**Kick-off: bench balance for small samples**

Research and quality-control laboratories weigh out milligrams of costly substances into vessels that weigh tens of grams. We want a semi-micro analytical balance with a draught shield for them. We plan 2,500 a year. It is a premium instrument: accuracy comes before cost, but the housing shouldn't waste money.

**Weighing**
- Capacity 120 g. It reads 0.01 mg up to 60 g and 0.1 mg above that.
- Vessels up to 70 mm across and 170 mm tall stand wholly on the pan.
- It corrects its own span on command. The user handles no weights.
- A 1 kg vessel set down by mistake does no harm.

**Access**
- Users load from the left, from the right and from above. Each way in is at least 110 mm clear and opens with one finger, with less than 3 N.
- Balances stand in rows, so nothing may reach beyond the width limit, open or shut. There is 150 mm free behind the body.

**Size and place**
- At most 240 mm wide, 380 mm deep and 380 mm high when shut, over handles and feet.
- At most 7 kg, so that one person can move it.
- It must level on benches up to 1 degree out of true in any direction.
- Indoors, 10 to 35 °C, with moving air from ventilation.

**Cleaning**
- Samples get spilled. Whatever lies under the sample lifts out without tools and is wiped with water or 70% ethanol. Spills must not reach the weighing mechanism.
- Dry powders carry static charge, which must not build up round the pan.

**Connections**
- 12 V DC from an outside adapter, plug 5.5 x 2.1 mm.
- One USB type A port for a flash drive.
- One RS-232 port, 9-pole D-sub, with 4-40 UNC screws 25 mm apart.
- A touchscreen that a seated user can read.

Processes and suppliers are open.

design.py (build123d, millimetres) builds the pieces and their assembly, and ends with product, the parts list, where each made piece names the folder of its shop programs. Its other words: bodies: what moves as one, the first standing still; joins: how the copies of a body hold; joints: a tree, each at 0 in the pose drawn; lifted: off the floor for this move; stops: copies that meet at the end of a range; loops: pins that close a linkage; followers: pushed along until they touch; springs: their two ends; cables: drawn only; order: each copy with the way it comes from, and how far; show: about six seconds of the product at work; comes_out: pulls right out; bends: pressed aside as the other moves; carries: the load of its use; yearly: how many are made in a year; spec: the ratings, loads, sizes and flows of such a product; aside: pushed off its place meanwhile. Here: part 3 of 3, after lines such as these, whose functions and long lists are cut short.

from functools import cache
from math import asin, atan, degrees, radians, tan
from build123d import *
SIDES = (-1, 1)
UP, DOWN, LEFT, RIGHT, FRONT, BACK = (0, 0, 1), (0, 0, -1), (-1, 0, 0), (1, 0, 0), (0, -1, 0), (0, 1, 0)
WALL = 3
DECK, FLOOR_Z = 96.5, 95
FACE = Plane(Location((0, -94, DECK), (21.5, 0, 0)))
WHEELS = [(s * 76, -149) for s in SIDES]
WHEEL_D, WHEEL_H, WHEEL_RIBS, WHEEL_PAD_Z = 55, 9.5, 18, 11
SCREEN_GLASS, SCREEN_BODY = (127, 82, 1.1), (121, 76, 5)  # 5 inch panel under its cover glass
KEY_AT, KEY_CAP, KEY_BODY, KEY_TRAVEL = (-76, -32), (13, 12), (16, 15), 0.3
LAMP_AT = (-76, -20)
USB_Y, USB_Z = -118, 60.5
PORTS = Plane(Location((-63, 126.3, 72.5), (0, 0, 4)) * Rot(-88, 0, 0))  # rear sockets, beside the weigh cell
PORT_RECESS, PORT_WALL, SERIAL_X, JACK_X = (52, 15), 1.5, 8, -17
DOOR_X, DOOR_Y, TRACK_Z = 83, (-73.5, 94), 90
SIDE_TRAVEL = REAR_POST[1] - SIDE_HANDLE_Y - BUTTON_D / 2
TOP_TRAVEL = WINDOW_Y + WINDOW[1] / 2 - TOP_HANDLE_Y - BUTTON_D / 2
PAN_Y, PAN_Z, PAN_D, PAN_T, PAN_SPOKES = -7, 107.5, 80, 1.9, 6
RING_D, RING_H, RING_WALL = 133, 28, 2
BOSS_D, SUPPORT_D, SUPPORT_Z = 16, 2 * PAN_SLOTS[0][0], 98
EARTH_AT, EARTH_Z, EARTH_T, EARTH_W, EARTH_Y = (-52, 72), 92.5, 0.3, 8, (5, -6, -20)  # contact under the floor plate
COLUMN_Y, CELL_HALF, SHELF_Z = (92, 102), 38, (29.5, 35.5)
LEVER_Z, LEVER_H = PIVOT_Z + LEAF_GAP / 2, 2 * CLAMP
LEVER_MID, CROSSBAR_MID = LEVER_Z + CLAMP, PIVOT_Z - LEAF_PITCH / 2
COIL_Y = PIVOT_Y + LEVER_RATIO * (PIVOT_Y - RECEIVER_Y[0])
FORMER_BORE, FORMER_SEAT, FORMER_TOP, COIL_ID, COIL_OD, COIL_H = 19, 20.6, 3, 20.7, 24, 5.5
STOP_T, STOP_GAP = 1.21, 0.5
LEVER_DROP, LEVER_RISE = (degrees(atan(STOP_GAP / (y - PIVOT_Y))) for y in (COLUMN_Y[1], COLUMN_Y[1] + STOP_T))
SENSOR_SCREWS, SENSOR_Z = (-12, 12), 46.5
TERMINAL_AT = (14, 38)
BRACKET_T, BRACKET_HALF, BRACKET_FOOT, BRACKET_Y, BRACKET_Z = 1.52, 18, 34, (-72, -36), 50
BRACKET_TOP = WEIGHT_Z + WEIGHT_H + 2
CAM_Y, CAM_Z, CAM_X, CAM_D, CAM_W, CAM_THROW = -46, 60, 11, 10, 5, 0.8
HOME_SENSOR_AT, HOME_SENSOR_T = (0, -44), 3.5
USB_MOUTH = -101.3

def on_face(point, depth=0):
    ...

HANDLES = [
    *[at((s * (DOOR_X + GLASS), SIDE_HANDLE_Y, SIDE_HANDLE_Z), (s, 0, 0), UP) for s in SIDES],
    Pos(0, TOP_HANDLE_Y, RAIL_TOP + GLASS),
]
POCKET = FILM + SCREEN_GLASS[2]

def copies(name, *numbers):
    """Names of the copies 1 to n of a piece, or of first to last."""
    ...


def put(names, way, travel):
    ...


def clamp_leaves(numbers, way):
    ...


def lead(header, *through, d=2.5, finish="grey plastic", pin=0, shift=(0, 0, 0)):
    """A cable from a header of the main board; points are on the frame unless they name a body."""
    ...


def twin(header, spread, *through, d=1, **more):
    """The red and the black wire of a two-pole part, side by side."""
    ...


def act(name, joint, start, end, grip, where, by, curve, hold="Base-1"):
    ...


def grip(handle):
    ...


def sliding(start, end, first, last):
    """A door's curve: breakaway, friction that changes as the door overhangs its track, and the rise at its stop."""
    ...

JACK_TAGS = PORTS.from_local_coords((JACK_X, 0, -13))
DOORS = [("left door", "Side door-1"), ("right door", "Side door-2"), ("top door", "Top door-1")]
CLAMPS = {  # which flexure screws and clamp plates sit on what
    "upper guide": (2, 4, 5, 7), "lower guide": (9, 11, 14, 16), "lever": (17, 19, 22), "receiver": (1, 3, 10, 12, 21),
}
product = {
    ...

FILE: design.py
    "cables": [
        *twin("power", RIGHT, (-62, -40, 45), (-60, 40, 42), (-66, 80, 56), (-77, 100, 71), JACK_TAGS, d=1.4),
        # the contact under the floor plate goes to the inlet's ground, and the board's first screw takes that to base and cell
        {"d": 1.4, "finish": "green plastic", "through": [
            ("frame", (EARTH_AT[0], EARTH_AT[1] + 12, EARTH_Z - WALL - 1), BACK), ("frame", (-62, 98, 82)), ("frame", (-74, 104, 75)), ("frame", JACK_TAGS + (1, 0, 0)),
        ]},
        *twin("motor", UP, (0, -78, 72), (50, -72, 66), (52, CAM_Y - 6, CAM_Z), (BRACKET_HALF + BRACKET_T + 24, CAM_Y, CAM_Z)),
        *twin("probe", BACK, (20, -75, 70), (56, -60, 50), (52, 0, 38), (42, 8.5, 35), (32, 10, 28), (24, 14, 17), (10, 40, 18), (2, 62, 20), (0, COIL_Y, SHELF_Z[0] - 4)),
        *twin("coil", UP, (54, -70, 58), (54, 2, 40), (42, 12, 35.5), (38, 14, 38), (39.5, 23, 43), (39.5, 32, 45), (30, 40, 45), (*TERMINAL_AT, SHELF_Z[1] + 6)),
        # hair-fine wires cross to the lever near its pivot and are lacquered along it
        *[{"d": 0.05, "finish": "copper", "through": [
            ("frame", (TERMINAL_AT[0] + s, TERMINAL_AT[1], SHELF_Z[1] + 12), UP),
            *[("lever", (x, y, LEVER_MID + s)) for x, y in ((8, 35), (3.5, 34), (3, 40), (3, 52))],
            ("lever", (5 + s, COIL_Y - COIL_OD / 2 + 1, LEVER_Z - FORMER_TOP - 0.5)),
        ]} for s in SIDES],
        *twin("key", RIGHT, (-72, -132, 69), (-50, -100, 72), (-62, -88, 80), (-78, -105, 79), on_face(KEY_AT, POCKET)),
        *twin("lamp", RIGHT, (-60, -130, 69), (-42, -100, 73), (-58, -84, 84), (-70, -98, 82), on_face(LAMP_AT) - (0, 0, 9)),
        lead("serial", (-56, -40, 52), (-54, 40, 52), (-54, 100, 70), PORTS.from_local_coords((SERIAL_X, 0, -PORT_WALL - 9))),
        lead("home", (-10, -79, 78), (6.5, -66, 80), (6.5, HOME_SENSOR_AT[1] - 3, BRACKET_TOP - 8)),
        lead("sensor", (30, -76, 72), (60, -62, 54), (58, 40, 42), (54, 100, 36), (42, 108, 35.5), (32, 111, 37), (12, 116.5, 44), (0, COLUMN_Y[1] + STOP_T + 10, SENSOR_Z), d=3),
        lead("screen", (-36, -130, 69), (20, -112, 74), (24, -94, 79), (-25, -100, 78), on_face((-40, -30), POCKET + SCREEN_BODY[2]), d=3),
    ],
    "order": [
        put("Base-1", UP, 10),
        # each foot is moulded round its stud
        *[step for k, foot in enumerate(copies("Levelling wheel", 2) + copies("Rear foot", 2), 1) for step in (
            {"group": f"foot {k}", "steps": [put(f"Foot stud-{k}", UP, 10), put(foot, DOWN, 10)]}, put(f"@foot {k}", DOWN, 25))],
        {"group": "cell", "steps": [
            put("Cell frame-1", UP, 10),
            put(copies("Stop pin", 2), FRONT, 30),
            put(["Core sleeve-1", "Coil terminal-1", *copies("Trim screw", 2)], UP, 40),
            put("Magnet pot-1", UP, 40),
            put([*copies("Pot screw", 2), "Temperature probe-1"], DOWN, 20),
            put("Magnet-1", UP, 40),
            put("Pole plate-1", UP, 40),
            {"group": "coil", "steps": [put("Coil former-1", UP, 10), put("Coil-1", DOWN, 10)]},
            put("@coil", UP, 30),
            {"put": ["Lever-1"], "path": [(0, 0, 2), (0, -9, 0), (0, 0, 30)]},
            put(copies("Pivot flexure", 2), FRONT, 10),
            *clamp_leaves(range(17, 21), FRONT),
            put("Counterweight-1", DOWN, 20),
            put("Counterweight screw-1", DOWN, 20),
            put(copies("Coil screw", 2), UP, 25),
            put("Stop plate-1", BACK, 20),
            put("Null sensor-1", BACK, 20),
            put(copies("Sensor screw", 2), BACK, 20),
            {"group": "upper guide", "steps": [put("Guide-1", UP, 10), put(copies("Flexure", 4), UP, 10), *clamp_leaves(CLAMPS["upper guide"], UP)]},
            put("@upper guide", UP, 20),
            {"group": "lower guide", "steps": [put("Guide-2", UP, 10), put(copies("Flexure", 5, 8), DOWN, 10), *clamp_leaves(CLAMPS["lower guide"], DOWN)]},
            put("@lower guide", DOWN, 20),
            put("Receiver-1", FRONT, 15),
            *clamp_leaves((1, 3, 6, 8), UP),
            *clamp_leaves((10, 12, 13, 15), DOWN),
            put("Coupling flexure-1", FRONT, 10),
            *clamp_leaves((21, 22), FRONT),
        ]},
        put("@cell", UP, 60),
        put(copies("Cell screw", 4), UP, 50),
        put("Cell cover-1", UP, 50),
        put(copies("Cover screw", 2), UP, 45),
        {"group": "stem", "steps": [
            put("Cantilever-1", UP, 10), put("Stem-1", UP, 35), *[put(f"{piece}-1", DOWN, 70) for piece in ("Plunger", "Overload spring", "Stem screw")],
        ]},
        put("@stem", UP, 40),
        put(copies("Cantilever screw", 2), UP, 20),
        put(copies("Standoff", 7), UP, 50),
        {"group": "lifter", "steps": [
            put("Bracket-1", UP, 10),
            put([*copies("Retainer nut", 2), "Home sensor-1"], DOWN, 40),
            put("Home sensor screw-1", UP, 15),
            put("Home sensor nut-1", DOWN, 40),
            put(["Gear motor-1", "Motor shaft-1"], RIGHT, 20),
            put(copies("Motor screw", 2), LEFT, 10),
            put("Cam-1", LEFT, 10),
            put("Cam screw-1", UP, 8),
            put("Lifting arm-1", BACK, 50),
            put("Pivot pin-1", LEFT, 45),
        ]},
        put("@lifter", UP, 60),
        put(copies("Bracket screw", 3), UP, 45),
        put("Calibration weight-1", UP, 35),
        put("Retainer-1", UP, 25),
        put(copies("Retainer screw", 2), UP, 12),
        {"group": "board", "steps": [put("Main board-1", UP, 10), put("USB socket-1", UP, 10)]},
        put("@board", UP, 20),
        put(copies("Board screw", 4), UP, 12),
        {"group": "shell", "steps": [
            put("Shell-1", UP, 10),
            put(["Touchscreen-1", "Power key-1", "Key cap-1"], FACE.z_dir, 20),
            put("Lamp-1", DOWN, 15),
            put("Overlay-1", FACE.z_dir, 10),
            put("Bubble level-1", UP, 15),
            put("Serial socket-1", -PORTS.z_dir, 12),
            put([*copies("Jack screw", 2), "Power jack-1"], PORTS.z_dir, 20),
            put("Jack nut-1", -PORTS.z_dir, 15),
            put(copies("Front post", 2) + copies("Rear post", 2), UP, 15),
            put(copies("Post washer", 4), DOWN, 25),
            put(copies("Post screw", 4), DOWN, 25),
            put("Earth contact-1", UP, 10),
            put("Earth screw-1", UP, 15),
            put("Earth terminal-1", DOWN, 15),
            put("Earth nut-1", DOWN, 15),
        ]},
        put("@shell", UP, 90),
        put(copies("Shell screw", 5), DOWN, 70),
        {"group": "floor", "steps": [put("Floor plate-1", UP, 10), put(copies("Pan stop", 6), UP, 15)]},
        put("@floor", UP, 240),
        put(["Draft ring-1", "Pan support-1"], UP, 240),
        {"group": "pan", "steps": [put("Pan-1", UP, 10), put("Pan boss-1", DOWN, 10)]},
        put("@pan", UP, 240),
        put(["Front pane-1", "Rear pane-1"], UP, 240),
        *[{"group": body, "steps": [put(glass, UP, 10), put(f"Handle-{k}", way, 15), put(f"Button-{k}", -Vector(way), 15)]}
          for k, ((body, glass), way) in enumerate(zip(DOORS, (LEFT, RIGHT, UP)), 1)],
        put("@left door", UP, 240),
        put("@right door", UP, 240),
        put("Top rail-1", UP, 20),
        put(copies("Post washer", 5, 8), UP, 20),
        put(copies("Rail screw", 4), UP, 20),
        put("@top door", UP, 20),
        put("Top frame-1", UP, 25),
        *[{"put": copies("Frame screw", 2 * k - 1, 2 * k), "path": [(0, 0, -25), (40 * s, 0, 0)],
           "aside": {f"{piece}-{k}": (0, SIDE_TRAVEL, 0) for piece in ("Side door", "Handle", "Button")}} for k, s in enumerate(SIDES, 1)],
    ],
    "show": [
        {"move": {"key": KEY_TRAVEL}, "seconds": 0.2},
        {"move": {"key": 0}, "seconds": 0.2},
        {"light": True, "seconds": 0.4},
        {"move": {"cam": 360}, "seconds": 1.2, "steady": True},
        {"move": {"left door": SIDE_TRAVEL, "right door": SIDE_TRAVEL}, "seconds": 1.2},
        {"move": {"top door": TOP_TRAVEL}, "seconds": 1},
        {"move": {"lever": LEVER_RISE}, "seconds": 0.3},
        {"move": {"lever": 0}, "seconds": 0.3},
        {"move": {"left door": 0, "right door": 0, "top door": 0}, "seconds": 1.4},
    ],
    "carries": [{"on": ["Pan-1"], "newtons": 1.2}],
    "spec": {
        "size": [216, 343, 343], "volts": 12, "watts": 3,
        "wetted": ["Pan-1", "Floor plate-1", *copies("Pan stop", 6), "Draft ring-1"], "meets": ["water", "ethanol"], "range_c": [10, 35],
        "acts": [
            act("turn levelling wheel", "left foot", 0, 720, "Levelling wheel-1", (WHEELS[0][0] - WHEEL_D / 2, WHEELS[0][1], 5.5),
                [["Foot stud-1", "Base-1"], "bench friction"], [(0, 0), (5, 40), (20, 30), (720, 30)]),
            act("key press", "key", 0, KEY_TRAVEL, "Key cap-1", on_face(KEY_AT), ["metal dome"], [(0, 0), (0.15, 2.5), (0.25, 1.3), (KEY_TRAVEL, 3)]),
            act("slide side door open", "left door", 0, SIDE_TRAVEL, "Handle-1", grip(HANDLES[0]), [["Side door-1", "Shell-1"]], sliding(0, SIDE_TRAVEL, 1, 1.2)),
            {"act": "lift", "mate": "weighing boat", "from": 0, "to": 30, "at": (0, PAN_Y, PAN_Z + PAN_T), "hold": "Base-1", "by": ["weight"],
             "curve": [(0, 0), (0.2, 0.1), (30, 0.1)], "source": "worked"},
            act("slide side door shut", "left door", SIDE_TRAVEL, 0, "Handle-1", grip(HANDLES[0]), [["Side door-1", "Shell-1"]], sliding(SIDE_TRAVEL, 0, 1.2, 1)),
            act("slide top door open", "top door", 0, TOP_TRAVEL, "Handle-3", grip(HANDLES[2]), [["Top door-1", "Top rail-1"]], sliding(0, TOP_TRAVEL, 0.4, 1.1)),
            {"act": "plug in flash drive", "mate": "USB flash drive", "from": 0, "to": 9, "at": (USB_MOUTH, USB_Y, USB_Z), "hold": "Shell-1",
             "by": ["socket springs"], "curve": [(0, 0), (3, 4), (6, 18), (8.5, 12), (9, 25)], "source": "worked"},
            act("lift pan", "pan", 0, 50, "Pan-1", (-PAN_D / 2, PAN_Y, PAN_Z + PAN_T / 2), ["weight"], [(0, 0.4), (50, 0.4)]),
            act("lift pan support", "support", 0, 35, "Pan support-1", (-SUPPORT_D / 2, PAN_Y, PAN_Z - 0.6), [["Pan support-1", "Plunger-1"], "weight"], [(0, 0), (0.1, 1), (0.5, 0.12), (35, 0.12)]),
            act("lift draft ring", "ring", 0, 35, "Draft ring-1", (-RING_D / 2, PAN_Y, FLOOR_Z + RING_H - 5), ["weight"], [(0, 0.6), (35, 0.6)]),
            act("lift floor plate", "floor", 0, 15, "Floor plate-1", (2 - DOOR_X, PAN_Y, FLOOR_Z), ["weight"], [(0, 1.3), (15, 2.6)]),
            act("slide top door shut", "top door", TOP_TRAVEL, 0, "Handle-3", grip(HANDLES[2]), [["Top door-1", "Top rail-1"]], sliding(TOP_TRAVEL, 0, 1.1, 0.4)),
        ],
    },
}
